Hand-over note after visiting the communications laboratory

They study how people read gestures sent over a network. They want a dual-arm teleoperated torso: two seven-axis arms with five-fingered hands and a pan-tilt head, on a castered column that is pushed into place. A remote operator plays rock, paper, scissors with visitors through it and hands them small objects. They need two a year. Their own technicians will build and repair them, and want to take an arm off without stripping the column.

**Moving and standing**
- One person pushes it through doorways 800 mm clear. Mass is at most 65 kg.
- With both arms stretched forward and loaded, it must not tip on a 1:12 ramp.
- Its eyes meet those of a seated visitor, 1.05 to 1.35 m above the floor. The operator must be able to judge distance from what they see.

**Arms and hands**
- Reach from shoulder to fingertip is at least 650 mm.
- Each hand carries 0.5 kg at any reach.
- The operator's rig lets the shoulder swing 180° either way from hanging, and the robot must follow.
- The forearm beats time: 45° in half a second.
- Each finger curls by itself, and index and middle finger part for "scissors". A fist opens flat within a second.

**People close by**
- Visitors stand within reach. There is a stop button on the robot and another held by an attendant.
- After a stop or a mains failure, a raised arm may sink, but no faster than 0.5 m/s at the fingertips. A person must be able to push it aside by hand.
- Visitors should see the works inside without being able to touch them.

**Connections**
- 230 V from the lab's standard appliance leads (IEC C13), drawing 600 W.
- Commands come over the lab's network, on an RJ45 lead.
- Indoor use at room temperature.

The designer's answer:

**What the stretched arm asks**

The worst load is a level arm with 0.5 kg in the palm. I allow 2.4 kg for the upper arm at 0.10 m from the shoulder, 0.9 for the elbow at 0.26, 1.1 for the forearm at 0.38, 0.4 for the wrist at 0.50, 0.6 for the hand at 0.58, and the load at 0.62. That makes 1.75 kg m, or 17 N m. About the elbow the same sum gives 0.54 kg m, or 5.3 N m.

Link lengths are 284 and 250 mm, with 202 from wrist to fingertip: 736 mm in all. The seven axes let the elbow rise while the hand stays put, as a person's does. Three of them meet at the shoulder and three at the wrist. The forearm is set off 27 mm from the elbow axis, and the elbow bends 135°.

**A base that does not tip**

Two loaded arms move the centre of mass forward by 2 x 17 / (55 x 9.8) = 63 mm, and the head adds about 7. Castors under the column's own corners, 130 mm out and trailing 40 inward, would leave 20 mm of margin. At a centre height of about 0.7 m that is under 2°, and the ramp is 4.8°. So the castors stand at 250 mm on a 570 mm square plate. The margin becomes 140 mm, or about 11°.

The column is four bent 20 mm square bars with aluminium sides, a smoked acrylic front, and a rear of acrylic between two aluminium plates. It is 284 mm wide at the foot and 380 at the chest. Each shoulder drive runs 136 mm inward from its bearing face at 192, so its pulley ends 56 mm from the middle, where the neck post stands. In a chest as narrow as the foot the pulleys would end at 8 mm, inside the 19.5 mm post.

**Joints that a visitor can push**

Worm gears would hold an arm up, but nobody could push it aside. Planetary gearheads with 1° of play would let the fingertip wander 13 mm. I choose 50:1 strain wave sets, each driven through a toothed belt. In all but the two twist joints the motor lies beside the gear, which keeps the joint short.

- Shoulder swing and lift: 0.16 N m x 48/14 x 50 x 0.75 = 20.6 N m. I rate them at 20, against 17 from weight. The size 17 reducer bears a lasting mean of 26.
- Elbow: 0.07 x 50/20 x 50 x 0.75 = 6.6 N m. I rate it at 5.4, which its size 14 reducer bears at 2,000 rpm, against 5.3 from weight.
- Upper-arm twist: 0.07 x 2 x 50 x 0.75 = 5.2 N m. With the upper arm level and the forearm out sideways it needs 5.3, so it is slightly short.
- Forearm twist 1.05 N m, wrist joints 1.3 N m. With the load's centre 0.09 m from the wrist, the hand asks (0.6 x 0.05 + 0.5 x 0.09) x 9.8 = 0.7.

The shoulder swing is overhung. An arm held out sideways puts about 21 N m on two angular-contact bearings 63 mm apart, or 330 N on the inner one. The outer one also carries the arm's weight, 400 N in all, which is little for a 30 x 47 bearing. The upper-arm tube, 74 outside and 70 inside, sees about 2 MPa. Its size comes from the motor and gear inside it.

A plain pin stop cannot allow a full turn. On the three joints that turn ±180°, the pin pushes a sliding dog to the end of a pocket, and the joint stops at ±184°.

At the wrist, the pitch gear fills the cross where the axes meet, so the side-tilt gear sits 50 mm behind it. A belt between them on a 12 mm radius would carry 3 / 0.012 = 250 N at peak, far too much for one that fits. A crank and a bronze rod do it instead. At 35° of tilt the rod sees 305 N on 15 mm², or 20 MPa.

**Fingers that make scissors**

Cables from forearm motors would cross two wrist axes and move the fingers whenever the wrist moves. A motor for every joint does not fit: a small gear motor with its bevel case is 37.5 mm long and the middle segment is 25. So one motor lies in each finger's 45 mm first segment and drives the middle joint, and crossed wires make the knuckle follow at 0.70 and the tip at 0.71. A fifth motor spreads the ring finger, and links take index and little finger along while the middle finger stays. The thumb has three motors.

Each drive gives 0.11 x 2 x 0.9 = 0.2 N m and 200°/s. At the tip of a straight finger that is 0.2 / 0.127 = 1.6 N, or 4.2 N for two seconds at peak. Four wrapped fingers bear 4 x 1.6 = 6.4 N, against 4.9 from 0.5 kg. A pinch between one finger and the thumb needs a friction of 4.9 / (2 x 4.2) = 0.58 even for those two seconds. The computer closes every grip with no more than the lasting current, so a pinch misses 0.5 kg. The laboratory is to say whether it needs one, which would take stronger finger motors.

**Stopping without dropping**

Holding brakes would trap a person, so there are none. On a stop the large amplifiers brake the four big joints of each arm, from a capacitor buffer if the mains is gone. After 0.5 s relays put those motors on resistors and then bridge them, so the arm sinks against its own motors. A third relay module, between the chest's terminal blocks, shorts the forearm twist and wrist motors at the same moment. The attendant's button plugs into a socket beside the network one. It is a latching stop button with two opening contacts in a hand-held case, on 5 m of four-core lead, to come in the box with each robot; it must still be added to the model. The plug that bridges the socket without it is for the technicians' bench only. Both sit in an earthed metal plate with the C14 inlet.

**Looms and air**

Each arm's 10 mm loom leaves through the back of the chest and ends at a connector behind the upper arm. I estimate that the full swing needs 530 mm; it gets 650, in a stiff jacket that holds the slack in a bow behind the column. Two fans move 16 l/s, which takes away 155 W at a rise of 8 K.

**Making two a year**

No mould or die pays at this number. Most joint parts are turned or milled from 7075, the column's bars and the arm tubes are 6061, and the aluminium sheets are laser-cut 5052. Input shafts are stainless steel. The cuffs and connector saddles are printed in PA12. The preload or end play of most output bearings is set by grinding a washer or shim to the parts in hand, which suits single builds better than tighter tolerances on every length.

**Building and repair**

Castors, supplies and uprights go on the base first, then the loaded shelves and the shoulder beam. Each joint is built on the bench from its output inward. A finished arm plugs into the chest with its gear closed and takes six M5 screws from inside. To remove it, the technician lays back the chest plate, unplugs the loom and the swing sensor's lead, slips off the belt and undoes the six screws; the swing motor and the rest of the column stay. The smoked rear panel has nothing wired to it, so it simply comes off.

**Check against the brief**

- Doorway: met, about 715 mm with castors swung out and thumbs forward.
- Mass: met by estimate, 55 kg; to be weighed.
- Ramp: met by estimate, about 11° against 4.8°.
- Eyes: met, 1.22 m with the head upright, two cameras 112 mm apart.
- Reach: met, 736 mm.
- 0.5 kg at any reach: open for a pinch, until the laboratory says whether it needs one; missed by a little by the arm. With the forearm out sideways the upper-arm twist needs 5.3 N m, and has 5.2 once its amplifier has folded back to the lasting current. So the computer carries a load with the elbow swung 30° down about the line from shoulder to hand, which asks 5.3 x cos 30° = 4.6; whether the wrist can then keep the hand level is to be tried. The miss stays open until the twist's belt gets more than 32/16, for which room in the tube must be found. The elbow has almost no margin on its rating, though its motor gives 6.6.
- Shoulder swing: met at the joint, ±180°. The loom is to be tested by running the first arm slowly through its range.
- Forearm beat: met by estimate. It peaks at 180°/s of 390, and about 2.5 N m for acceleration on top of 5.3 stays under the 12 N m peak.
- Fingers: met. Each curls alone, index and middle finger part by 13°, and 100° takes 0.5 s.
- Sinking: to be tested. I expect 13°/s at the shoulder and 26 at the elbow, about 0.4 m/s together. Left open, the forearm twist and the wrist would go limp and could add to that, so the third relay module shorts those six motors too, which makes the hand stiffer to push. How fast they sink belongs to the test. A short at full speed also jolts their small gears, so it is tried from slow to fast.
- Pushing aside: to be tested on the first arm.
- 600 W: missed at full load, to be tested in gestures. All eight large joints at rated torque and full speed would deliver about 510 W before losses and exceed it; gestures should average far less. The computer caps the sum of the joints' torque times speed, which slows the hardest moves. The cap starts at 200 W: computer, hands, fans and relays take about 150 of the 600, and supply, amplifiers, motors and gears pass on about half of the rest, 225 W. Holding still draws current too, which torque times speed leaves out, so the windings' loss must be added to the sum. A meter at the inlet then corrects it.
- Stop buttons: met on the robot, at the back of the chest; open for the attendant until that button is drawn.
- Works in view but out of reach: met for the column, with slots of 6 mm against a 12 mm test finger, missed for the hands, where finger motors and wires lie open toward the palm. Each segment needs a clear, removable lid there, whose room in a fist is to be worked out. The model has no such lids yet, and release waits for them. The head's back needs a cover too, over the open 24 mm slot in which the neck moves, and the gaps in the wrists' cuffs are still to be worked out.
- Mains lead and network: met, by a C14 inlet and an RJ45 socket.
- Room temperature: not shown; the heat left in the column is to be summed against the fans' 155 W.

design.py (build123d, millimetres) builds the pieces and their assembly, and ends with product, the parts list, where each made piece names the folder of its shop programs. Part 1 of 6:

FILE: design.py
"""Dual-arm teleoperation torso: two seven-axis arms with five-fingered hands and a pan-tilt head, on a castered column."""

import math
from collections import defaultdict, namedtuple

from build123d import *


# Threads: pitch, clearance hole, counterbore
PITCH = {1.6: 0.35, 2: 0.4, 2.5: 0.45, 3: 0.5, 4: 0.7, 5: 0.8, 6: 1, 8: 1.25, 12: 1.75}
CLEAR = {1.6: 1.8, 2: 2.4, 2.5: 2.9, 3: 3.4, 4: 4.5, 5: 5.5, 6: 6.6, 8: 9, 12: 12.5}
CBORE = {1.6: 3.5, 2: 4.4, 2.5: 5, 3: 6, 4: 8, 5: 10, 6: 11}
SINK = 2.24  # head of an ISO 10642 screw, in diameters
LEAD = 0.4  # lead-in chamfer
BRUSHED = 0.2  # so much is taken off a sheet's cut edges
SLIP = 0.03  # a pilot is this much under its bore
GLUE = 0.1  # play of a bonded seat
TIGHT, PRESS = 0.01, 0.02  # interference of bearing rings, and of pins
SNUG = 0.01  # play of a reducer's pilot, and of a bearing ring that slides

# Base
CASTOR_D, CASTOR_W, CASTOR_H, CASTOR_TRAIL, CASTOR_STEM = 125, 32, 155, 40, 20
CASTOR_AT = 250
CASTOR_TURNS = {(-1, -1): -15, (1, -1): -20, (1, 1): -15, (-1, 1): -15}
BASE, BASE_T, BASE_CUT = 570, 6, 28
DECK = CASTOR_H + BASE_T

# Column
BAR, BAR_BEND = 20, 100
FOOT_X, CHEST_X, POST_Y = 130, 178, 132  # centre lines of the uprights
WAIST_Z, CHEST_Z, TOP_Z = 675, 875, 1147
FLARE = math.degrees(math.atan2(CHEST_X - FOOT_X, CHEST_Z - WAIST_Z))
DEPTH = POST_Y + BAR / 2
SHEET, PANEL, TOP_T = 2, 5, 4
SIDE_DROP = 4  # the side sheets bend a little lower than the uprights, to clear their radii
PANEL_SCREWS = [(FOOT_X, 184), (FOOT_X + 2, 682), (CHEST_X, 883), (CHEST_X, 1112)]
REAR_SEAMS, SEAM = (325, 940), 0.5  # the rear panel lies between two fixed metal plates, which carry all that is wired
REAR_SCREWS = sorted([*PANEL_SCREWS, (FOOT_X, 305), (FOOT_X, 360), (CHEST_X, 958)], key=lambda spot: spot[1])
SIDE_SCREWS = [(FOOT_X, 205), (FOOT_X, 410), (FOOT_X, 615), (CHEST_X, 935), (CHEST_X, 1128)]
SHELVES, CHEST_SHELF = [325, 462, 640], 888
SHELF_SIDE, SHELF_LIP, SHELF_SCREW = 22, 14, 14
RAIL_SCREW_X = 90
CLEAT, CLEAT_X = (35, 22, 29), 119
CLEAT_WALL, CLEAT_SOLE, CLEAT_RIB, CLEAT_TOE, CLEAT_SCREW = 4, 6, 19, 10, 14
SHOULDER_X, SHOULDER_Y, SHOULDER_Z = 239, -7, 1051
PLATE_T, PLATE_Z, PLATE_SCREWS_Z = 10, (957, 1102), (975, 1090)
PLATE_X = CHEST_X - BAR / 2
BEAM_W, BEAM_T, BEAM_Z, BEAM_SCREW_Y = 80, 10, 960, 28
GUARD_Y, GUARD_L, GUARD_Z, GUARD_FOOT, GUARD_SCREWS_Z = -62, 125, (995, 1110), 26, (1015, 1075)
LOOM_X, LOOM_Z, LOOM_D = 135, 1000, 10  # the arms' looms leave by the chest plate, clear of their sweep
# Each is a torsion-rated robot cable with 650 mm from gland to connector, clamped untwisted with the arm hanging; it follows the pitch to
# either stop at any lift. Its stiff PUR jacket holds the slack in a bow behind the column, away from the elbow
LOOM_BOW_X, LOOM_BOW_Y, LOOM_BOW_Z = 180, {1: 302, -1: 289}, 785
CABLE_WAY, CABLE_WAY_Y, LOW_WAY_FROM = 95, (102, 126), 20  # the lowest shelf is closed over the mains terminals
# Air comes in through the base plate and beside the amplifiers, rises past the shelves, and leaves by two fans in the chest plate:
# 16 l/s take away 155 W at a rise of 8 K
VENT_W, BASE_VENT_L, BASE_VENT_PITCH, BASE_VENT_ROWS = 6, 48, 56, (125, 137)
REAR_VENT_L, REAR_VENTS, GRILLE_PITCH, EXHAUST_AT = 156, (500, 516, 532), 11, (50, 1010)

# Arms
UPPER_ARM, FOREARM, ELBOW_OFFSET, ELBOW_BEND = 284, 250, 27, 135
UPPER_TUBE, FORE_TUBE = (74, 70), (63, 60)
FORE_ROOT, FORE_END = 40, 200
PLUG_LIP, PLUG_SPIGOT = 2, 8
UPPER_PLUG_SCREWS, FORE_PLUG_SCREWS = (21, 15), (14, 13)
TUBE_SCREWS, LEAD_HOLE, UPPER_PORT_D, UPPER_PORT_AT, FORE_PORT_AT = (45, 135, 225, 315), 8, 14, 45, 90
TUBE_PLAY, TUBE_RELIEF, TUBE_LAND = 0.06, 0.6, (2, 3)  # a housing passes the relief and stops on the land (under the bore, long)
CLOCK_D, CLOCK_AT = 4, 110  # at each end of a tube a shoulder screw in a reamed hole sets its angle
ARM_CONNECTOR, CONNECTOR_EAR = (52, 28, 16), 3
CONNECTOR, SOCKET_EAR, SOCKET_SCREWS = (22, 10, 8), 2, [(-14, 0), (14, 0)]  # of forearm and hand
ARM_LOOM_D, HAND_LOOM_D, CLIP_T, CLIP_W, CLIP_REACH = 8, 5, 1.2, 8, 6  # P-clips hold each swinging loom short of its connector
FORE_SOCKET, FORE_CLIP, LEADS_CLIP, ELBOW_CLIP, ELBOW_CLIP_LEAN = (20, 56), (-4, 22), (11, 11), (35, 0), 15  # on the elbow body's back and its output cheek
SADDLE_AT, SADDLE_SIDE, SADDLE_L, SADDLE_T, SADDLE_SCREWS = 140, 90, 72, 2, [(-32, 0), (32, 0)]
FACE_PIN, FACE_PIN_OFF = (3, 8, 3.5), 3  # two dowels between links (diameter, length, proud); they stand off the middle, so that they fit one way

# Strain wave component sets, 50 to 1; torque: at 2000 rpm, the largest lasting mean, and peak
Gear = namedtuple("Gear", "size od w pcd m screws pd boss boss_t bore boss_pcd boss_m cup proud hub shaft set_m torque grams")
GEAR17 = Gear(17, 60, 6.5, 54, 3, 12, 43.18, 27.2, 3.6, 10, 19, 5, 21.4, 4.6, 18.8, 8, 3, (16, 26, 34), (75, 30, 45))
GEAR14 = Gear(14, 50, 6, 44, 3, 6, 35.56, 23, 3, 11, 17, 4, 18.5, 4, 14.6, 6, 3, (5.4, 6.9, 18), (45, 18, 27))
GEAR11 = Gear(11, 40, 5, 35, 2.5, 6, 27.94, 17.5, 2.3, 7, 12.5, 2, 17.2, 3.6, 12.5, 5, 2, (3.5, 5.5, 8.3), (25, 10, 15))
GEAR8 = Gear(8, 30, 4, 25.5, 2, 6, 20.32, 12.5, 1.7, 5, 9, 2, 15, 3.1, 8.3, 3, 2, (1.8, 2.3, 3.3), (13, 5.1, 7.8))
RATIO = 50
CUP_ROOM = {17: 48, 14: 38, 11: 30, 8: 21.6}

Motor = namedtuple("Motor", "name d can encoder boss shaft out m pcd holes rating grams")
LARGE = Motor("Large", 38, 64, 10, 15, 6, 17, 3, 26, (90, 0, 270), "24 V, 150 W, 0.16 N m, 7500 rpm", 420)
MEDIUM = Motor("Medium", 32, 46, 4, 13, 5, 12.5, 3, 22, (90, 270), "24 V, 90 W, 0.07 N m, 12000 rpm", 210)
SMALL = Motor("Small", 22, 34, 4, 7, 3, 9.5, 2, 17, (90, 270), "24 V, 17.5 W, 0.015 N m, 11000 rpm", 70)
MOTOR_SLIDE = 1  # travel in the slots that tension a belt

# Ball bearings: bore, outside, width, and a flange's diameter and thickness
Bearing = namedtuple("Bearing", "name d od w rim_d rim_t", defaults=(0, 0))
B7906, B6810, B6808, B6705 = Bearing("7906", 30, 47, 9), Bearing("6810", 50, 65, 7), Bearing("6808", 40, 52, 7), Bearing("6705", 25, 32, 4)
B7805, B6804, B6803 = Bearing("7805", 25, 37, 7), Bearing("6804", 20, 32, 7), Bearing("6803", 17, 26, 5)
F6806, F6805 = Bearing("F6806", 30, 42, 7, 45, 1.75), Bearing("F6805", 25, 37, 7, 40, 1.5)
F6702, F696, MF126 = Bearing("F6702", 15, 21, 4, 23, 0.8), Bearing("F696", 6, 15, 5, 17, 1.2), Bearing("MF126", 6, 12, 4, 13.6, 0.8)
RIM_T, RIM_ROOM = MF126.rim_t, 14.5
PAIR, INPUT_SPACER, INPUT_BOSS = 2 * MF126.w, 8, 22  # each input shaft runs in two flanged bearings; the larger ones have a spacer between them
END_PLAY = 0.15  # of the web between their flanges, so that the pulley's screw clamps the inner rings only

# Belt stages: pitch, width, teeth of the motor pulley, the input pulley and the belt; the input shaft's bearings, and the length over both
Stage = namedtuple("Stage", "name pitch width small large teeth motor bearing span", defaults=(MF126, PAIR))
SHOULDER_BELT = Stage("Shoulder", 3, 9, 14, 48, 70, LARGE, F696, 2 * F696.w + INPUT_SPACER)
TWIST_BELT = Stage("Twist", 2, 6, 16, 32, 42, MEDIUM)
ELBOW_BELT = Stage("Elbow", 2, 6, 20, 50, 82, MEDIUM, F696, 2 * F696.w + INPUT_SPACER)
ROLL_BELT = Stage("Roll", 2, 4, 16, 32, 42, SMALL)
WRIST_BELT = Stage("Wrist", 2, 4, 16, 40, 60, SMALL)
COLLAR, PULLEY_GAP, PULLEY_SINK, FLAT, SHAFT_THREAD = 1.2, 0.3, 1.8, 0.5, 7
FLAT_UNDER = 0.5  # the flat runs on under the outer bearing, so that the pulley lands on its ring
WASHER_T, WASHER_STEP = 2, 0.5  # preload washer

# Joints that turn about the link's own axis: two bearings, a span apart, carry the output shaft
Roll = namedtuple("Roll", "name gear stage bearing span")
PITCH_JOINT = Roll("Pitch", GEAR17, SHOULDER_BELT, B7906, 54)
TWIST_JOINT = Roll("Twist", GEAR14, TWIST_BELT, B7805, 5)
ROLL_JOINT = Roll("Roll", GEAR11, ROLL_BELT, B6803, 4)
NOSE_D, NOSE_X, MOUNT_D, MOUNT_T, MOUNT_PCD = 70, 192, 96, 22, 83  # shoulder mount: spigot 70 H7, six M5 from inside; the flange lies flush in the side sheet
MOTOR_PLATE_T, MOTOR_FOOT, MOTOR_FOOT_SCREW = 5, (62, 14), 26  # the pitch motor stands on the beam
PAD, PAD_FLANGE, PAD_STEP, PAD_FLANGE_T, PAD_SCREW, PAD_PILOT, PAD_PIN = 38, 52, 2.5, 4, 15, 12, (0, -21)
ELBOW_FLANGE, ELBOW_FLANGE_T, ELBOW_FLANGE_SCREWS = 88, 6, (21, 12)
WRIST_FLANGE_T, WRIST_FLANGE_SCREWS = 4, (14, 10)
SENSOR_D, SENSOR_L, SENSOR_IN = 4, 9, 4  # home sensor, and how far inside the tube it stands
FLAG_W, FLAG_TAPE, HOME_DOT = 4.6, (8, 0.2), 6  # it reads a matt black half circle on bright metal, so it tells on which side of zero the joint stands
FLAG_FROM = {"Twist": 90, "Roll": 0}  # the flange's angle that lies under the sensor at zero
BAND_L, BRIDGE_T = 12, {"Twist": 4, "Roll": 3}

# Joints that turn across the link: a barrel between two cheeks; x runs to the motor, z to the belt
Yoke = namedtuple("Yoke", "name gear stage half cheek seat barrel front rear outline m screw dowel cover")
LIFT_JOINT = Yoke("Shoulder", GEAR17, SHOULDER_BELT, 38, 6, 13, 70, F6806, B6810, ((0, 0, 39), (64, -25, 14), (64, 25, 14)), 5, (37, 29), (68, 30), 14)
ELBOW_JOINT = Yoke("Elbow", GEAR14, ELBOW_BELT, 30, 4, 6, 58, F6805, B6808, ((-29, -11, 4), (-10, -29, 4), (62, -26, 4), (62, 26, 4), (-10, 29, 4), (-29, 11, 4)), 4, (42, 22.5), (57, 22), 11)
WRIST_JOINT = Yoke("Wrist", GEAR8, WRIST_BELT, 19.5, 3, 7, 35, F6702, B6705, ((0, 0, 17.5), (50, -9, 4), (50, 9, 4)), 2.5, (49.5, 8), (43.5, 9), 8.5)
DOWELS = {"Shoulder": (3, 8, 3), "Elbow": (3, 8, 3.5), "Wrist": (2.5, 6, 2.5)}  # diameter, length, depth in the cheek
DOWEL_PLAY = 0.05  # they are pressed into the block, and let the cheeks settle on their bearings
YOKE_PLAY = 0.04  # end play of the barrel: a shim behind the rear bearing is ground to the measured block and barrel
LIFT_LEAD, LEAD_GROOVE = 25, 11  # the lift motor's lead lies in a groove beside it and leaves by the input cheek
SHOULDER_BLOCK, ELBOW_BLOCK, ELBOW_RIB = (31.5, 78), (28, 66, 28, 10), 10
ELBOW_FACETS, ELBOW_BEVEL = [(66, -30), (66, 30), (-25, 42, 8), (-42, 72), (-56, 72), (-52, -8), (0, -42), (54, -38)], 5  # the outer cover; y runs forward
ELBOW_HOLLOW = [(-24, -18, 6.5), (-24, 30, 6.5), (-48, 68, 6.5), (-45, -4, 6.5)]  # lightens it
WRIST_COVER_ROUND, WRIST_CHEEK_ROUND, WRIST_SCREW_SUNK = 4, 2, 0.8

# Wrist side tilt: reducer and motor lie across the forearm; a crank and a rod, as a parallelogram, turn the cross
TILT_BACK, TILT_SEAT, TILT_TOP, TILT_BOTTOM, TILT_W, TILT_END = 50, 5, -14.5, 17.5, 35, 44
NOSE_SCREW, NOSE_PIN = (-19, 3), (-19, -3)  # the frame's nose carries both forks close to the cross
TILT_SCREWS, FORK_T, FORK_END, FORK_TIP, FORK_ARM = [(17.5, -12.5), (17.5, 12.5)], 3, 9, 18.8, (-14.5, 23.5)
POST_TOP, POST_D, POSTS, TOP_FORK_T, TOP_FORK_W = -22.3, 6, [(17, -9), (17, 9)], 4, 26
CRANK_D, CRANK_R, CRANK_FACE, CRANK_PIN = 31, 12, -19, (4, 6, 3)
ROD_T, ROD_W, ROD_EYE = 3, 5, 9
# The cuff is a barrel of two shells, through (x, radius) at the tube, at its belly and at its tip; a tongue of each lies over a fork
CUFF_LINE, CUFF_WALL, CUFF_TONGUE, CUFF_WINDOW = ((-1, 31.7), (-20, 32.6), (-61, 28.2)), 1.4, (10, 24), -26
CUFF_SCREWS, CUFF_SEAT, CUFF_PAD = [(-33, -5), (-33, 5)], 2, 8
CUFF_CLIP, CUFF_CLIP_AT, CUFF_LANDS, CUFF_PORT = -8, 28, (29.5, 33), (-18, -7, 6)  # the leads' clip, and the hole for those of the tilt motor
# From the cuff's clip the hand's loom has 140 mm to its own clip, and the leads of the wrist's pitch motor have 110 mm to the motor. They follow
# tilt and pitch to their stops together, and the slack stands in a bow over the back of the wrist
HAND_LOOM_BOW, WRIST_LEAD_BOW = {1: 52, -1: 45}, {1: 39, -1: 35}
TILT_DRIVE = WRIST_JOINT._replace(half=TILT_BOTTOM, seat=TILT_SEAT)

# End stops: a pin (diameter, length, proud) at radius r runs in an arc groove (width, depth), and swings so far to each side of its middle
Stop = namedtuple("Stop", "pin r width deep middle swing")
STOP_PINS = {"Shoulder": Stop((6, 14, 4), 30, 7, 3.5, 180, 91), "Elbow": Stop((4, 10, 3), 25, 5, 2.5, 180, 69), "Wrist": Stop((2.5, 6, 2.5), 14.5, 3.5, 2, 0, 37),
             "Tilt": Stop((3, 8, 3.5), 14.5, 4, 4, 90, 37), "Pan": Stop((3, 8, 4), 22, 4, 3.5, 180, 63), "Nod": Stop((6, 14, 7), 15, 7, 4.5, 0, 44.5)}
# J1, J3 and J5 turn a full circle, so their stops have lost motion: the flange's pin runs in a ring groove of the housing's nose, meets a dog
# that stands in a deeper pocket, and pushes it to the pocket's end. Pin and dog stand at these angles of flange and housing,
# and the dog reaches arc degrees to each side of its own
TurnStop = namedtuple("TurnStop", "pin r width pin_at dog_at arc swing", defaults=(8, 184))
TURN_STOPS = {"Pitch": TurnStop((5, 10, 4.5), 29.5, 6, 180, 0), "Twist": TurnStop((4, 10, 4), 24, 5, 90, 0), "Roll": TurnStop((3, 8, 4), 18.5, 4, 90, 90, 15)}
DOG_SINK, DOG_PLAY, RING_EASE = 3.5, 0.1, 0.2  # the ring groove is so much wider than the pocket on each side

# Hand: x runs to the fingertips, y to the back of the hand
PALM_T, PALM_HEEL, PALM_WIDEN, PALM_FRONT, PALM_W, PALM_FLOOR, PALM_DECK, DECK_FROM, PALM_CORNER = 26, 24, 55.5, 97.5, 76, -8, 5, 76, 8
FINGER_PITCH, SPREAD_X, FINGER_Y, KNUCKLE_REACH = 19, 93, 1, 17
PHALANX = (45, 25, 22)
FINGER_W, CHANNEL, TONGUE, FIRST_R, FINGER_R, TIP_R, FINGER_ROUND = 16.4, 13.2, 10, 7.5, 7, 6.5, 5
FIRST_WEB, MIDDLE_WEB = (9.5, 34.5, 4.6), (7.2, 16.5, 3.8)  # the web on a segment's back: from, to, and the height of the wire's lane under it
TIP_STEM, TIP_SHOULDER, TIP_CAP_D = (8, 8), 8, 14  # the rubber tip is bonded on a stem (diameter, length)
KNUCKLE_PULLEY, DRIVE_PULLEY, TIP_PULLEY, WIRE, WIRE_Z = 12, 8.4, 11.8, 0.6, 5.75
# A wire is an open length with swaged fittings. The nipple at its middle lies in a notch of the drive pulley, that at one end in a notch of the
# driven one; the notches stand at angles that the wire never leaves. The other end wraps the driven pulley, runs over a round shoulder into a
# slot, and ends in a barrel. This is a lever, with its foot in a hole, and a set screw pushes it along the slot to tension the wire.
# The pulleys need no groove: the tongue and the segment's wall flank the wire
NIPPLE_NOTCH, HUB_NIPPLE, CASE_NIPPLE, END_NOTCH, END_NIPPLE = (1.5, 0.8), 50, 130, (1.5, 1.4), 145
BARREL_D, BARREL_X, BARREL_FOOT, BARREL_SLOT, WIRE_SHOULDER, TENSION_Z = 2, 3.5, (-2.7, -1.5), (2.2, 3.4), 2.5, 2.6
TENSION_SPOT = (3, 4)  # the set screw's spot face: across, and from the joint
SEGMENT_GAP, THUMB_GAP, LEAD_ENTRY = 7.5, 9, 8.4
FINGER_BOW = 17  # the slack for a fist: a finger's leads stand so much higher over its open knuckle
GRIP_T = 1  # the palm's rubber pad
TAIL_T, TAIL_PINS, PIN, PIN_L, PLAY = 3, (6, -6, -12), 3, 16, 0.05
# Each of a hand's eight drives is an N20 gear motor on the back of a gear case, a bevel pair of 2 to 1, and a spindle with a flat, which is pressed
# into the ears of the next link. It turns about z, and the motor lies along -x
N20_W, N20_H, N20_GEARS, N20_CAN, N20_ENCODER, N20_SHAFT, N20_OUT, N20_BOSS, N20_SCREWS = 10, 12, 9, 15, (9, 3.5), 3, 5, (4, 0.6), [(-4.5, 0), (4.5, 0)]
BEVEL_MODULE, BEVEL_TEETH, BEVEL_FACE, BEVEL_BACKLASH, PRESSURE_ANGLE = 0.4, (16, 32), 1.8, 0.06, 20
CASE_BACK, CASE_WALL, CASE_SLOT, CASE_HEEL, SPINDLE = 10, 1.6, (-4.05, 3.75), 6.4, 5
SPINDLE_CORE = SPINDLE - 2 * FLAT - 0.1  # the largest round hole inside a spindle's seat
CASE_NOSE, OVERRUN = (4, 4, 3), 3  # the next link's web meets this round corner so many degrees past open
SIDE_TAB, BACK_TAB, TAB_END, TAB_SCREWS = (7.4, 9), (7, 8), 32.5, (15, 30)  # a finger's case has a tab beside the motor (from, high), the thumb's one behind it (wide, to)
UNIT_L, UNIT_PLAY, SPREAD_SLANT = CASE_BACK + N20_GEARS + N20_CAN + N20_ENCODER[1], 0.1, 30
# The spread drive's spindle is bored and has a head. A shoulder screw through it holds the ring finger down on the palm
SPREAD_PIVOT, SPREAD_THREAD, SPREAD_BORE, SPREAD_HEAD, SPREAD_END_PLAY, SPREAD_LEAD = (2.5, 18), 2.4, 2.7, 6.4, 0.1, 0.2
THUMB_X, THUMB_Y, THUMB_OUT, CRADLE = 66, -3, 26, 17.5
THUMB_ROWS, THUMB_END = N20_W + 2 * UNIT_PLAY, 6  # the swing and curl motors lie head to tail in the ball of the thumb
THUMB_SEAT = THUMB_Y + BACK_TAB[1] + 3.2  # of the turn drive's screws
COVER_T, COVER_SCREWS, HAND_SOCKET, COVER_HOLE = 2, {3: (50, 0), 2: (72.5, -34)}, (80, 4), (66, -24.5)  # the larger screw also holds the loom's clip
LINK_T, LINK_W, LINK_EYE, LINK_BORE, LINK_THREAD = 1, 3, 5, 2.55, 2.4

# Head and neck
HEAD_W, HEAD_H, HEAD_D, HEAD_T, HEAD_R = 195, 245, 62, 1.5, 7
HEAD_PIVOT = (36, 62)  # behind the face, above the lower edge
HEAD_TAB, HEAD_SCREWS, HEAD_SLOT = 22, (26, 219), (24, 15, 108)
CAMERA, LENS_D, EYES, CAMERA_BACK, CAMERA_SCREW = (26, 26, 12), 6, [(44, -56), (44, 56)], 16.5, 9  # a stereo pair looks through two holes in the face
CAMERA_BRACKET_W, CAMERA_SHELF, CAMERA_FOOT = 30, 26, [(11, -8), (11, 8)]
TILT_Y, TILT_Z, NECK_W = -128, 1238, 20
NECK_FOOT, NECK_FOOT_H, NECK_PCD, NECK_CAP, NECK_CAP_T, NECK_SCREW = 64, 16, 52, 56, 6, 18
NECK_TOE, TOE_SCREWS = 104, [(-21, -94), (21, -94)]  # the foot reaches forward, under the head
NECK_BLOCK, NECK_BEVEL, NECK_EYE = (NECK_FOOT, 62, 70), 60, 11  # the turning block: wide, ahead of the post, high
NECK_SENSOR, NECK_FLOAT, NOD = (22, 0), 6, (-30, 55)  # the foot floats in wide holes until the post has centred it
NECK_Z = TOP_Z + TOP_T + NECK_FOOT_H + 1
NECK_MOTOR_D, NECK_MOTOR_L, NECK_MOTOR_PCD, NECK_MOTOR_BOSS, NECK_SHAFT, NECK_SHAFT_L, POST_BORE, NOD_BORE = 32, 68, 26, 16, 6, 23, 14, 12.5
BRACKET_T, BRACKET_W, BRACKET_SCREW = 8, 44, 15

# Electrics: width, depth, height and the half pitches of the tapped holes beneath
Case = namedtuple("Case", "w d h hx hy m")
ARM_SUPPLY, SMALL_SUPPLY = Case(127, 250, 64, 50, 100, 4), Case(36, 99, 97, 0, 35, 3)
CONTACTOR, COMPUTER = Case(45, 57, 58, 0, 20, 4), Case(170, 210, 112, 70, 90, 4)
FUSES, SHUNT = Case(90, 40, 36, 38, 0, 4), Case(60, 56, 35, 22, 0, 3)
BRAKE_RELAYS, SAFETY_RELAY, BUFFER = Case(160, 50, 40, 70, 0, 3), Case(45, 99, 62, 0, 35, 3), Case(44, 85, 55, 0, 30, 3)
WRIST_RELAYS = Case(72, 50, 40, 28, 0, 3)
RESISTOR, RESISTOR_FOOT, RESISTOR_SCREWS, RESISTOR_TAG, BRAKE_PITCH = (8, 16, 9), 2, [(-6.2, -5.65), (6.2, 5.65)], 15, 18
LARGE_AMP, SMALL_AMP, STRIP = Case(24, 130, 100, 0, 50, 3), Case(22, 90, 62, 0, 35, 3), Case(70, 22, 28, 28, 0, 3)
AMP_PITCH, FAN, FAN_T, FAN_FLANGE, FAN_HOLES, FAN_X = 28, 92, 25, 4, 82.5, 30
BOARD, BOARD_T, BOARD_HOLES, BOARD_LIFT, BOARD_AT = (100, 70), 1.6, (45, 30), 10, (82, -92)
BOARD_POWER, BOARD_SIGNALS, BOARD_MOTORS, BOARD_SENSE = (-44, 0), (6, 27), (6, -27), (41, -5)  # its plugs
INLET_AT, LAN_AT, REMOTE_AT, BOND_AT = (-70, 275), (45, 245), (80, 245), (-15, 250)
STOP_AT, RESET_AT, EARTH_AT = (0, 1080), (70, 1080), (58, 110)

Pose = namedtuple("Pose", "pitch lift twist elbow roll tilt wrist spread curls thumb")
POSES = {1: Pose(18, 14, 21, 97, 30, 1, -4, 2, (3, 30, 3, 5), (22, 40, 30)), -1: Pose(30, 24, 0, 96, -20, -6, -18, 0, (98, 98, 98, 98), (60, 57, 35))}
HEAD_PAN, HEAD_TILT = 0, 43


# ---------------------------------------------------------------- features

CENTRE = [(0, 0)]
LOW = (Align.CENTER, Align.CENTER, Align.MIN)
ALONG_X, ALONG_Y = Plane.YZ, Plane.ZX  # spots are (y, z) and (z, x)


def ring(pcd, angles):
    return [(pcd / 2 * math.cos(math.radians(a)), pcd / 2 * math.sin(math.radians(a))) for a in angles]


def six(pcd, first=0):
    return ring(pcd, range(first, first + 360, 60))


def spline_screws(g, first=0):
    return ring(g.pcd, range(first, first + 360, 360 // g.screws))


def pair(x, y):
    return [(x, -y), (x, y)]


def four(x, y):
    return sorted({(i * x, j * y) for i in (-1, 1) for j in (-1, 1)})


def radial(angle):
    """A plane whose z points out from the Z axis; spots on it are (height, 0)."""
    return Plane((0, 0, 0), x_dir=(0, 0, 1), z_dir=(*ring(2, [angle])[0], 0))


def stud(d, z0, z1, spots=CENTRE, plane=Plane.XY, mode=Mode.ADD):
    with Locations(*[plane.location * Pos(x, y, min(z0, z1)) for x, y in spots]):
        Cylinder(d / 2, abs(z1 - z0), align=LOW, mode=mode)


def drill(d, z0, z1, spots=CENTRE, plane=Plane.XY):
    stud(d, z0, z1, spots, plane, Mode.SUBTRACT)


def tap(m, z, depth, spots=CENTRE, plane=Plane.XY):
    """A blind thread from z, and its core hole two pitches further."""
    drill(m, z, z + depth, spots, plane)
    drill(m - PITCH[m], z + depth, z + depth + math.copysign(2 * PITCH[m], depth), spots, plane)


def countersink(m, z, depth, spots=CENTRE, plane=Plane.XY, sunk=0):
    """sunk: how far the head lies under the face at z."""
    drill(CLEAR[m], z, z + depth, spots, plane)
    with Locations(*[plane.location * Pos(x, y, z) * Rot(180 * (depth < 0), 0, 0) for x, y in spots]):
        Cone(SINK * m / 2 + sunk, m / 2, (SINK - 1) * m / 2 + sunk, align=LOW, mode=Mode.SUBTRACT)


def block(xs, ys, zs, mode=Mode.ADD):
    with Locations((sum(xs) / 2, sum(ys) / 2, sum(zs) / 2)):
        Box(*(abs(b - a) for a, b in (xs, ys, zs)), mode=mode)


def turned(*corners, mode=Mode.ADD, plane=Plane.XY):
    """Revolves corners (diameter, z) about Z; a third size chamfers that corner."""
    points, outline = [Vector(c[0] / 2, c[1]) for c in corners], []
    for k, (c, p) in enumerate(zip(corners, points)):
        outline += [p + (q - p).normalized() * c[2] for q in (points[k - 1], points[(k + 1) % len(points)])] if len(c) > 2 else [p]
    with BuildSketch(Plane(plane.origin, x_dir=plane.x_dir, z_dir=-plane.y_dir)) as section:
        Polygon(*[(p.X, p.Y) for p in outline], align=None)
    revolve(section.sketch, Axis(plane.origin, plane.z_dir), mode=mode)


def seat(d, z, depth, plane=Plane.XY):
    """A bore from the face at z, with its lead-in."""
    way = math.copysign(LEAD, depth)
    turned((0, z), (d + 2 * LEAD, z), (d, z + way), (d, z + depth), (0, z + depth), mode=Mode.SUBTRACT, plane=plane)


def flanged_seat(b, z):
    """The bore of a flanged bearing whose flange lies flush with the face at z."""
    drill(b.rim_d + 0.6, z, z + b.rim_t)
    turned((0, z), (b.od + 0.4, z), (b.od + 0.4, z + b.rim_t), (b.od, z + b.rim_t + 0.2), (b.od, z + b.w), (0, z + b.w), mode=Mode.SUBTRACT)


def hull(*circles):
    """The face that a band round circles (x, y, radius) encloses; they are given anticlockwise."""
    runs, edges = [], []
    for (x0, y0, r0), (x1, y1, r1) in zip(circles, circles[1:] + circles[:1]):
        runs.append(math.atan2(y1 - y0, x1 - x0) - math.acos((r0 - r1) / math.hypot(x1 - x0, y1 - y0)))
    on = lambda c, a: (c[0] + c[2] * math.cos(a), c[1] + c[2] * math.sin(a))
    for k, c in enumerate(circles):
        sweep = (runs[k] - runs[k - 1]) % math.tau
        edges.append(Edge.make_three_point_arc(on(c, runs[k - 1]), on(c, runs[k - 1] + sweep / 2), on(c, runs[k])))
        edges.append(Edge.make_line(on(c, runs[k]), on(circles[(k + 1) % len(circles)], runs[k])))
    return Face(Wire(edges))


def outline(*corners):
    """A face through corners (x, y); a third size rounds that corner."""
    with BuildSketch() as sketch:
        Polygon(*[c[:2] for c in corners], align=None)
        for c in corners:
            if len(c) > 2:
                fillet(sketch.vertices().sort_by_distance(c[:2])[0], c[2])
    return sketch.sketch.face()


def oblong(x0, x1, y0, y1, r):
    return outline((x0, y0, r), (x1, y0, r), (x1, y1, r), (x0, y1, r))


def slab(face, z0, z1, plane=Plane.XY, mode=Mode.ADD):
    extrude(plane.offset(z0) * face, z1 - z0, dir=plane.z_dir, mode=mode)


def pillow(face, z0, z1, r, ends=(0, -1), plane=Plane.XY, mode=Mode.ADD):
    """A slab whose edges are rounded at its lower end (0), its upper end (-1), or both."""
    with BuildPart(mode=Mode.PRIVATE) as blank:
        slab(face, z0, z1)
        fillet([edge for end in ends for edge in blank.edges().group_by(Axis.Z)[end]], r)
    add(plane * blank.part, mode=mode)


def pocket(face, z0, z1, plane=Plane.XY):
    slab(face, z0, z1, plane, Mode.SUBTRACT)


def slot(x, y, d, travel):
    return hull((x - travel / 2, y, d / 2), (x + travel / 2, y, d / 2))


def notch_line(d, size, angle):
    """The middle of a notch (width, depth) in the rim of a pulley, from outside to its round end."""
    return [*ring(d + size[0] + 0.4, [angle]), *ring(d - 2 * size[1] + size[0], [angle])]


def notch(d, size, angle, z0, z1, plane=Plane.XY):
    pocket(hull(*[(x, y, size[0] / 2) for x, y in notch_line(d, size, angle)]), z0, z1, plane)


def arc_slot(r, start, end, width):
    """A slot with round ends along an arc about the origin."""
    on = lambda q, angle, ahead=0: Vector(q, ahead).rotate(Axis.Z, angle)
    half, middle = width / 2, (start + end) / 2
    points = [on(r + half, start), on(r + half, middle), on(r + half, end), on(r, end, half), on(r - half, end), on(r - half, middle), on(r - half, start), on(r, start, -half)]
    return Face(Wire([Edge.make_three_point_arc(*(points * 2)[k:k + 3]) for k in range(0, 8, 2)]))


def stop_arc(stop):
    """The middle line of a stop's groove: radius, first and last angle."""
    half = stop.swing - math.degrees((stop.width - stop.pin[0]) / 2 / stop.r)
    return stop.r, stop.middle - half, stop.middle + half


def stop_groove(stop, z, way=-1):
    pocket(arc_slot(*stop_arc(stop), stop.width), z, z + way * stop.deep)


def dog_travel(stop):
    """How far the dog slides to each side of its middle."""
    touch = 2 * math.degrees(math.asin((stop.pin[0] + stop.width - 2 * DOG_PLAY) / 4 / stop.r))
    return stop.swing - 180 + stop.arc + touch


def dog_pocket(stop):
    """The middle line of the dog's pocket: radius, first and last angle."""
    half = dog_travel(stop) + stop.arc - math.degrees(DOG_PLAY / stop.r)
    return stop.r, stop.dog_at - half, stop.dog_at + half


def ring_groove_depth(stop):
    return stop.pin[2] - 0.5


def pin_holes(pin, z, way, spots, plane=Plane.XY):
    """Blind press seats for dowels that stand out of the face at z."""
    d, length, proud = pin
    drill(d - PRESS, z, z + way * (length - proud + 0.7), spots, plane)


def face_pins(screws):
    """The dowels between the four screws of a plug or flange."""
    return [(-screws[0], FACE_PIN_OFF), (screws[0], FACE_PIN_OFF)]


def folded(path, t, r):
    """The section of a strip t thick that lies to the left of path, bent with inner radius r."""
    points = [Vector(p) for p in path]
    lefts = [Vector(-(b - a).Y, (b - a).X).normalized() for a, b in zip(points, points[1:])]
    near, far = [], []
    for k, p in enumerate(points):
        a, b = lefts[max(k - 1, 0)], lefts[min(k, len(lefts) - 1)]
        q, turn = p + (a + b) * (t / (1 + a.dot(b))), a.cross(b).Z
        radii = [(), ()] if abs(turn) < 1e-6 else [(r + t,), (r,)] if turn > 0 else [(r,), (r + t,)]
        near.append((p.X, p.Y, *radii[0]))
        far.append((q.X, q.Y, *radii[1]))
    return outline(*near, *far[::-1])


def shoulder_d(b):
    """A shaft's shoulder that touches the inner ring only."""
    return round(b.d + (b.od - b.d) / 4, 1)


def land_d(b):
    """A housing's shoulder that touches the outer ring only."""
    return round(b.od - (b.od - b.d) / 4, 1)


def pitch_radii(stage):
    return [n * stage.pitch / math.tau for n in (stage.large, stage.small)]


def centres(stage):
    """The distance between the pulleys that the belt's length gives."""
    (big, small), c = pitch_radii(stage), stage.teeth * stage.pitch / 3
    for _ in range(30):
        a = math.asin((big - small) / c)
        c = (stage.teeth * stage.pitch - big * (math.pi + 2 * a) - small * (math.pi - 2 * a)) / (2 * math.cos(a))
    return c


def motor_screws(stage):
    return [(centres(stage) + x, y) for x, y in ring(stage.motor.pcd, stage.motor.holes)]


def motor_seat(stage, z0, z1, travel=MOTOR_SLIDE):
    """Slots for the motor's boss and screws, in which it slides to tension the belt."""
    pocket(slot(centres(stage), 0, stage.motor.boss + 0.4, travel), z0, z1)
    for x, y in motor_screws(stage):
        pocket(slot(x, y, CLEAR[stage.motor.m], travel), z0, z1)


def thread_depth(m):
    return {2: 5.5, 2.5: 8, 3: 8.5, 4: 9, 5: 10.5}[m]


def input_z(joint):
    """Where the input bearings begin, above the circular spline's seat."""
    if isinstance(joint, Yoke):
        return joint.half + joint.cheek + joint.stage.bearing.rim_t - joint.stage.span - joint.seat
    return joint.gear.w + joint.gear.proud + COLLAR


def input_web(joint):
    """The two faces between their flanges."""
    z, rim = input_z(joint), joint.stage.bearing.rim_t
    return z + rim + END_PLAY, z + joint.stage.span - rim


def nose_z(joint):
    """The outer face of the output bearings, below the circular spline's seat."""
    return -joint.gear.cup - WASHER_T - 2 * joint.bearing.w - joint.span


def cap_top(joint):
    """Longer bearings stand above it, in a boss."""
    return input_z(joint) + PAIR - RIM_T


def bridge_z(joint):
    return input_z(joint) + joint.stage.span + PULLEY_GAP + joint.stage.width + 2.2


def clip_axis(d):
    """How far beside its screw, and how high, a P-clip holds its loom."""
    return d / 2 + CLIP_REACH, d / 2 + CLIP_T


UPPER_TUBE_TOP = SHOULDER_BLOCK[1] + PLUG_LIP
TWIST_NOSE = UPPER_ARM - ELBOW_BLOCK[1] - ELBOW_FLANGE_T - 1  # below the shoulder
ROLL_NOSE = FOREARM - TILT_BACK - TILT_END - WRIST_FLANGE_T - 1  # from the elbow
UPPER_PORT, FORE_PORT = UPPER_TUBE_TOP + 17, FORE_ROOT + 30  # cable holes in the tubes


# ---------------------------------------------------------------- base and column

BASE_UNITS = [(ARM_SUPPLY, -50, 3), (SMALL_SUPPLY, 42, -70), (SMALL_SUPPLY, 90, -70), (FUSES, 65, 5), (CONTACTOR, 45, 60), (BUFFER, 95, 72)]
BRAKE_X, RESISTOR_Y = -28, -8
RESISTORS = [(BRAKE_X + (k - 3.5) * BRAKE_PITCH, RESISTOR_Y) for k in range(8)]
RESISTOR_SPOTS = [(x + i, y + j) for x, y in RESISTORS for i, j in RESISTOR_SCREWS]
LARGE_AMPS = [(LARGE_AMP, (k - 3.5) * AMP_PITCH, 20) for k in range(8)]
SMALL_AMPS = [(SMALL_AMP, (k - 3.5) * AMP_PITCH, 54) for k in range(8)]
SHELF_UNITS = [[(COMPUTER, 0, -15)], [*LARGE_AMPS, (SHUNT, -70, -88)], [*SMALL_AMPS, (BRAKE_RELAYS, BRAKE_X, -101), (BRAKE_RELAYS, BRAKE_X, -50), (SAFETY_RELAY, 85, -66)]]
STRIPS = [(STRIP, x, 95) for x in (-105, 105)]
CHEST_UNITS = [*STRIPS, (WRIST_RELAYS, 26, 92)]
FAN_Y, FAN_FOOT = -95, [(FAN_X - 30, -112), (FAN_X + 30, -112)]
FAN_Z = SHEET + 110  # above the shelf
BOARD_SPOTS = [(i * BOARD_AT[0] + x, BOARD_AT[1] + y) for i in (-1, 1) for x, y in four(*BOARD_HOLES)]
CLEAT_SPOTS = four(CLEAT_X, DEPTH + PANEL + CLEAT_SCREW)
RAIL_L = 2 * PLATE_X - 0.4


def unit_holes(case, x, y):
    return [(x + i, y + j) for i, j in four(case.hx, case.hy)]


def make_base_plate():
    with BuildPart() as plate:
        with BuildSketch() as sketch:
            Rectangle(BASE, BASE)
            chamfer(sketch.vertices(), BASE_CUT)
        extrude(amount=BASE_T)
        drill(CLEAR[12], 0, BASE_T, four(CASTOR_AT, CASTOR_AT))
        drill(CLEAR[8], 0, BASE_T, four(FOOT_X, POST_Y))
        drill(6, 0, BASE_T, CLEAT_SPOTS)
        drill(4, 0, BASE_T, [EARTH_AT])
        vents = [slot((k - 1.5) * BASE_VENT_PITCH, -y, VENT_W, BASE_VENT_L - VENT_W) for k in range(4) for y in BASE_VENT_ROWS]
        for angle in (-90, 0, 90):  # inside the column, at its front and sides
            for vent in vents:
                pocket(Rot(0, 0, angle) * vent, 0, BASE_T)
        for case, x, y in BASE_UNITS:
            drill(CLEAR[case.m], 0, BASE_T, unit_holes(case, x, y))
    return plate.part


def column_line(out, drop=0, top=TOP_Z):
    """The column's outline (x, z), a distance out from the uprights' centre line."""
    dip = drop + out * math.tan(math.radians(FLARE / 2))
    return [(FOOT_X + out, DECK), (FOOT_X + out, WAIST_Z - dip), (CHEST_X + out, CHEST_Z - dip), (CHEST_X + out, top)]


def make_upright():
    with BuildPart() as bar:
        slab(folded(column_line(BAR / 2), BAR, BAR_BEND - BAR / 2), -BAR / 2, BAR / 2, Plane.XZ)
        drill(4, -BAR, BAR, REAR_SCREWS, Plane.XZ)
        heights = [z for _, z in SIDE_SCREWS] + [z + SHELF_SCREW for z in (*SHELVES, CHEST_SHELF)]
        drill(4, 0, 2 * CHEST_X, [(0, z) for z in heights], ALONG_X)
        drill(6, 0, 2 * CHEST_X, [(0, z) for z in PLATE_SCREWS_Z], ALONG_X)
        tap(8, DECK, 16.5, [(FOOT_X, 0)])
        tap(4, TOP_Z, -10, [(CHEST_X, 0)])
    return bar.part


def make_top_rail():
    with BuildPart() as rail:
        Box(RAIL_L, BAR, BAR, align=LOW)
        tap(4, BAR, -10, four(RAIL_SCREW_X, 0))
    return rail.part


TOP_SCREWS = four(CHEST_X, POST_Y) + four(RAIL_SCREW_X, POST_Y)
NECK_SCREWS = ring(NECK_PCD, (45, 135, 225, 315))
NECK_LEADS, SENSOR_LEAD_HOLE = [(22, 48), (-22, 48)], 6  # where the cables of tilt motor and cameras pass the top plate


def make_top_plate():
    with BuildPart() as plate:
        Box(2 * (CHEST_X + BAR / 2 + SHEET), 2 * DEPTH, TOP_T, align=LOW)
        countersink(4, TOP_T, -TOP_T, TOP_SCREWS)
        drill(26, 0, TOP_T)
        drill(NECK_FLOAT, 0, TOP_T, NECK_SCREWS)
        drill(4, 0, TOP_T, TOE_SCREWS)
        drill(LEAD_HOLE, 0, TOP_T, NECK_LEADS)
        drill(SENSOR_LEAD_HOLE, 0, TOP_T, [NECK_SENSOR])
    return plate.part


def side_sheet(side):
    """Drawn for x > 0; the other side's is turned half round."""
    with BuildPart() as sheet:
        slab(folded(column_line(BAR / 2, SIDE_DROP)[::-1], SHEET, SHEET), -DEPTH, DEPTH, Plane.XZ)
        drill(CLEAR[4], 0, 2 * CHEST_X, [(y, z) for _, z in SIDE_SCREWS for y in (-POST_Y, POST_Y)], ALONG_X)
        drill(MOUNT_D + 2, 0, 2 * CHEST_X, [(side * SHOULDER_Y, SHOULDER_Z)], ALONG_X)
    return sheet.part


def make_left_side_sheet():
    return side_sheet(1)


def make_right_side_sheet():
    return side_sheet(-1)


def panel_screws(spots, low, top):
    return [(i * x, z) for x, z in spots for i in (-1, 1) if low < z < top]


def panel_blank(spots, low, top, hole=5.5):
    """The column's outline between two heights. The holes are oversize in acrylic, which grows."""
    edge = column_line(BAR / 2 + SHEET, SIDE_DROP, TOP_Z + TOP_T)
    slab(outline(*edge, *[(-x, z) for x, z in edge[::-1]]), 0, PANEL)
    block((-2 * CHEST_X, 2 * CHEST_X), (low, top), (0, PANEL), Mode.INTERSECT)
    drill(hole, 0, PANEL, panel_screws(spots, low, top))


FRONT_SPAN = (DECK + SEAM, TOP_Z + TOP_T)
MAINS_SPAN, REAR_SPAN, CHEST_SPAN = (FRONT_SPAN[0], REAR_SEAMS[0] - SEAM), (REAR_SEAMS[0] + SEAM, REAR_SEAMS[1] - SEAM), (REAR_SEAMS[1] + SEAM, FRONT_SPAN[1])


def make_front_panel():
    with BuildPart() as panel:
        panel_blank(PANEL_SCREWS, *FRONT_SPAN)
    return panel.part


def make_rear_panel():
    """Nothing is wired to it, so it comes off for service."""
    with BuildPart() as panel:
        panel_blank(REAR_SCREWS, *REAR_SPAN)
        for z in REAR_VENTS:
            pocket(slot(0, z, VENT_W, REAR_VENT_L - VENT_W), 0, PANEL)
    return panel.part


INLET_CUT, INLET_EARS, STOP_HOLE, M20_HOLE = (28, 48), 20, 22.3, 20.5
INLET_SCREWS = [(INLET_AT[0] + x, INLET_AT[1]) for x in (-INLET_EARS, INLET_EARS)]
GLANDS = [(-LOOM_X, LOOM_Z), (LOOM_X, LOOM_Z)]
EXHAUSTS, FAN_CORNERS = [(-EXHAUST_AT[0], EXHAUST_AT[1]), EXHAUST_AT], four(FAN_HOLES / 2, FAN_HOLES / 2)

def make_mains_plate():
    """Closes the supplies' bay, and has an earth wire of its own."""
    with BuildPart() as plate:
        panel_blank(REAR_SCREWS, *MAINS_SPAN, CLEAR[4])
        x, z = INLET_AT  # IEC 60320 C14 inlet
        pocket(oblong(x - INLET_CUT[0] / 2, x + INLET_CUT[0] / 2, z - INLET_CUT[1] / 2, z + INLET_CUT[1] / 2, 2), 0, PANEL)
        drill(CLEAR[3], 0, PANEL, INLET_SCREWS)
        drill(M20_HOLE, 0, PANEL, [LAN_AT, REMOTE_AT])
        drill(4, 0, PANEL, [BOND_AT])
    return plate.part


def make_chest_plate():
    """Takes the blows on the stop button and the tug of the arms' looms."""
    with BuildPart() as plate:
        panel_blank(REAR_SCREWS, *CHEST_SPAN, CLEAR[4])
        drill(STOP_HOLE, 0, PANEL, [STOP_AT, RESET_AT])  # IEC 60947 22 mm buttons
        drill(M20_HOLE, 0, PANEL, GLANDS)
        for x, z in EXHAUSTS:
            drill(CLEAR[4], 0, PANEL, [(x + i, z + j) for i, j in FAN_CORNERS])
            for up in range(-3 * GRILLE_PITCH, 4 * GRILLE_PITCH, GRILLE_PITCH):
                pocket(slot(x, z + up, VENT_W, round(2 * math.sqrt((FAN / 2 - 5) ** 2 - up ** 2))), 0, PANEL)
    return plate.part


def tray(half, units):
    """A shelf with its sides and lips folded up."""
    corner, lip = 2 * SHEET + 2, DEPTH - 0.5
    slab(folded([(-half, SHELF_SIDE), (-half, 0), (half, 0), (half, SHELF_SIDE)], SHEET, SHEET), -lip + 2 * SHEET, lip - 2 * SHEET, Plane.XZ)
    slab(folded([(-lip, SHELF_LIP), (-lip, 0), (lip, 0), (lip, SHELF_LIP)], SHEET, SHEET), -half + corner + 14, half - corner - 14, ALONG_X)
    drill(CLEAR[4], -half, half, [(y, SHELF_SCREW) for y in (-POST_Y, POST_Y)], ALONG_X)
    for case, x, y in units:
        drill(CLEAR[case.m], 0, SHEET, unit_holes(case, x, y))


def shelf(units, way_from=-CABLE_WAY, holes=(), hole=CLEAR[4]):
    with BuildPart() as sheet:
        tray(FOOT_X - BAR / 2, units)
        pocket(oblong(way_from, CABLE_WAY, *CABLE_WAY_Y, 10), 0, SHEET)
        if holes:
            drill(hole, 0, SHEET, holes)
    return sheet.part


def make_computer_shelf():
    return shelf(SHELF_UNITS[0], LOW_WAY_FROM)


def make_amplifier_shelf():
    return shelf(SHELF_UNITS[1], holes=FAN_FOOT)


def make_waist_shelf():
    return shelf(SHELF_UNITS[2], holes=RESISTOR_SPOTS, hole=2)


def make_chest_shelf():
    with BuildPart() as sheet:
        tray(PLATE_X, CHEST_UNITS)
        drill(CLINCH_HOLE, 0, SHEET, BOARD_SPOTS)
        pocket(oblong(-120, 120, -40, 60, 15), 0, SHEET)  # cable way
    return sheet.part


def make_fan_bracket():
    with BuildPart() as sheet:
        slab(folded([(FAN_Y - 30, SHEET), (FAN_Y, SHEET), (FAN_Y, FAN_Z + FAN / 2 + 4)], SHEET, SHEET), FAN_X - FAN / 2 - 4, FAN_X + FAN / 2 + 4, ALONG_X)
        drill(CLEAR[4], 0, 2 * SHEET, FAN_FOOT)
        drill(CLEAR[4], FAN_Y - SHEET, FAN_Y, [(FAN_Z + i, FAN_X + j) for i, j in FAN_CORNERS], ALONG_Y)
        drill(FAN - 4, FAN_Y - SHEET, FAN_Y, [(FAN_Z, FAN_X)], ALONG_Y)
    return sheet.part


def make_foot_cleat():
    """A ribbed angle; its back, on y = 0, shares the panel's lowest screw, for which the slot serves either corner."""
    (w, deep, high), t = CLEAT, CLEAT_WALL
    x, z = PANEL_SCREWS[0]
    with BuildPart() as cleat:
        slab(outline((0, 0), (deep, 0), (deep, CLEAT_TOE, 3), (deep / 2, CLEAT_RIB, 3), (t, CLEAT_RIB), (t, high), (0, high)), -w / 2, w / 2, ALONG_X)
        pocket(oblong(t - w / 2, w / 2 - t, t, 2 * deep, 3.1), CLEAT_SOLE, high)
        pocket(slot(0, z - DECK, CLEAR[4], 2 * (x - CLEAT_X)), -t, 0, Plane.XZ)
        drill(CLEAR[6], 0, CLEAT_SOLE, [(0, CLEAT_SCREW)])
    return cleat.part


GUARD_SCREW_Y = GUARD_Y - SHEET - 15
MOUNT_SCREWS = ring(MOUNT_PCD, (30, 90, 140, 220, 270, 330))  # uneven, so that the housing fits one way


def make_shoulder_plate():
    """x runs to the rear, y up; both sides take the same plate."""
    with BuildPart() as plate:
        slab(oblong(-DEPTH, DEPTH, *PLATE_Z, 5), 0, PLATE_T)
        drill(NOSE_D, 0, PLATE_T, [(SHOULDER_Y, SHOULDER_Z)])
        drill(CLEAR[5], 0, PLATE_T, [(SHOULDER_Y + y, SHOULDER_Z - down) for down, y in MOUNT_SCREWS])
        drill(CLEAR[6], 0, PLATE_T, [(y, z) for y in (-POST_Y, POST_Y) for z in PLATE_SCREWS_Z])
        drill(CLEAR[5], 0, PLATE_T, [(y, BEAM_Z + BEAM_T / 2) for y in (-BEAM_SCREW_Y, BEAM_SCREW_Y)])
        drill(4, 0, PLATE_T, [(GUARD_SCREW_Y, z) for z in GUARD_SCREWS_Z])
        pocket(oblong(55, 112, 985, 1085, 12), 0, PLATE_T)
    return plate.part


NECK_MOTOR_SCREWS = ring(NECK_MOTOR_PCD, (45, 135, 225, 315))
MOTOR_FACE = input_web(PITCH_JOINT)[1] - MOTOR_PLATE_T
MOTOR_FOOT_Z, BEAM_DROP = MOTOR_FACE - MOTOR_FOOT[1] / 2, SHOULDER_Z - BEAM_Z - BEAM_T
MOTOR_FOOT_SCREWS = [(-MOTOR_FOOT_SCREW, MOTOR_FOOT_Z), (MOTOR_FOOT_SCREW, MOTOR_FOOT_Z)]


def make_shoulder_beam():
    half = PLATE_X - PLATE_T
    with BuildPart() as beam:
        Box(2 * half, BEAM_W, BEAM_T, align=LOW)
        drill(NECK_MOTOR_BOSS, 0, BEAM_T)
        drill(CLEAR[3], 0, BEAM_T, NECK_MOTOR_SCREWS)
        drill(CBORE[3], BEAM_T - 4, BEAM_T, NECK_MOTOR_SCREWS)
        drill(4, 0, BEAM_T, [(x, SHOULDER_Y + y) for x, y in four(NOSE_X + nose_z(PITCH_JOINT) - MOTOR_FOOT_Z, MOTOR_FOOT_SCREW)])
        for way in (-1, 1):
            tap(5, way * half, -way * 13, [(y, BEAM_T / 2) for y in (-BEAM_SCREW_Y, BEAM_SCREW_Y)], ALONG_X)
    return beam.part


def make_shoulder_guard():
    """Screens the pitch drive from the front; z = 0 is half way between its screws."""
    half, screw = (GUARD_Z[1] - GUARD_Z[0]) / 2, (GUARD_SCREWS_Z[1] - GUARD_SCREWS_Z[0]) / 2
    with BuildPart() as sheet:
        slab(folded([(0, GUARD_Y - GUARD_FOOT), (0, GUARD_Y), (-GUARD_L, GUARD_Y)], SHEET, SHEET), -half, half)
        drill(CLEAR[4], -SHEET, 0, pair(GUARD_SCREW_Y, screw), ALONG_X)
    return sheet.part


# ---------------------------------------------------------------- pitch, twist and roll joints: z = 0 is the circular spline's seat

def roll_bores(joint, top):
    """The inside of a housing from its input end down to the nose."""
    g, b, nose = joint.gear, joint.bearing, nose_z(joint)
    room, mouth, inner = CUP_ROOM[g.size], -g.cup - WASHER_T, b.od - TIGHT
    cup_room = [(room, 0), (room, mouth), (inner, mouth, LEAD) if room > b.od + 1 else (inner, mouth - (room - inner) / 2)]
    floor = mouth - b.w
    return [(g.od, top, LEAD), (g.od, 0), *cup_room, (inner, floor), (land_d(b), floor), (land_d(b), nose + b.w), (b.od, nose + b.w), (b.od, nose, LEAD)]


def turn_stop_grooves(joint):
    stop, nose = TURN_STOPS[joint.name], nose_z(joint)
    wide, floor = stop.width + 2 * RING_EASE, nose + ring_groove_depth(stop)
    near, far = 2 * stop.r - wide, 2 * stop.r + wide
    turned((near, nose), (far, nose), (far, floor), (near, floor), mode=Mode.SUBTRACT)
    pocket(arc_slot(*dog_pocket(stop), stop.width), floor, floor + DOG_SINK)


def stop_dog(stop):
    """Greased, it slides in its pocket, and the flange keeps it in; z = 0 is the housing's nose."""
    with BuildPart() as dog:
        slab(arc_slot(stop.r, -stop.arc, stop.arc, stop.width - 2 * DOG_PLAY), 2 * DOG_PLAY - 1, ring_groove_depth(stop) + DOG_SINK - DOG_PLAY)
    return dog.part


def make_pitch_stop_dog():
    return stop_dog(TURN_STOPS["Pitch"])


def make_twist_stop_dog():
    return stop_dog(TURN_STOPS["Twist"])


def make_roll_stop_dog():
    return stop_dog(TURN_STOPS["Roll"])


MOUNT_Z = nose_z(PITCH_JOINT) + NOSE_X - PLATE_X  # the flange's face on the shoulder plate


def make_pitch_housing():
    g, nose, top = GEAR17, nose_z(PITCH_JOINT), GEAR17.w + 2
    with BuildPart() as housing:
        turned(*roll_bores(PITCH_JOINT, top), (NOSE_D, nose, 1), (NOSE_D, MOUNT_Z - MOUNT_T), (MOUNT_D, MOUNT_Z - MOUNT_T, LEAD), (MOUNT_D, MOUNT_Z, LEAD),
               (NOSE_D - SLIP, MOUNT_Z), (NOSE_D - SLIP, MOUNT_Z + PLATE_T), (g.od + 6, MOUNT_Z + PLATE_T + 4), (g.od + 6, top, LEAD))
        tap(g.m, 0, -thread_depth(g.m), spline_screws(g))
        tap(5, MOUNT_Z, -11, MOUNT_SCREWS)
        drill(SENSOR_D + GLUE, 0, NOSE_D, [(PITCH_SENSOR_Z, 0)], radial(180))
        turn_stop_grooves(PITCH_JOINT)
    return housing.part


PITCH_SENSOR_Z = -GEAR17.cup - WASHER_T - B7906.w - 12


def tube_housing(joint, bore, clock):
    g, nose, top = joint.gear, nose_z(joint), joint.gear.w + 2
    with BuildPart() as housing:
        turned(*roll_bores(joint, top), (bore - TUBE_PLAY, nose, LEAD), (bore - TUBE_PLAY, nose + BAND_L, LEAD), (g.od + 6, nose + BAND_L), (g.od + 6, top, LEAD))
        tap(g.m, 0, -thread_depth(g.m), spline_screws(g, 30))
        for angle in (*TUBE_SCREWS, clock):
            tap(3, bore / 2, -6.5, [(nose + BAND_L / 2, 0)], radial(angle))
        drill(SENSOR_D + GLUE, nose, nose + BAND_L, [(SENSOR_IN - bore / 2, 0)])
        turn_stop_grooves(joint)
    return housing.part


TWIST_CLOCK, ROLL_CLOCK = 180 - CLOCK_AT, 270 - CLOCK_AT


def make_twist_housing():
    return tube_housing(TWIST_JOINT, UPPER_TUBE[1], TWIST_CLOCK)


def make_roll_housing():
    return tube_housing(ROLL_JOINT, FORE_TUBE[1], ROLL_CLOCK)


def shaft_face(g):
    return -g.cup - WASHER_T - WASHER_STEP
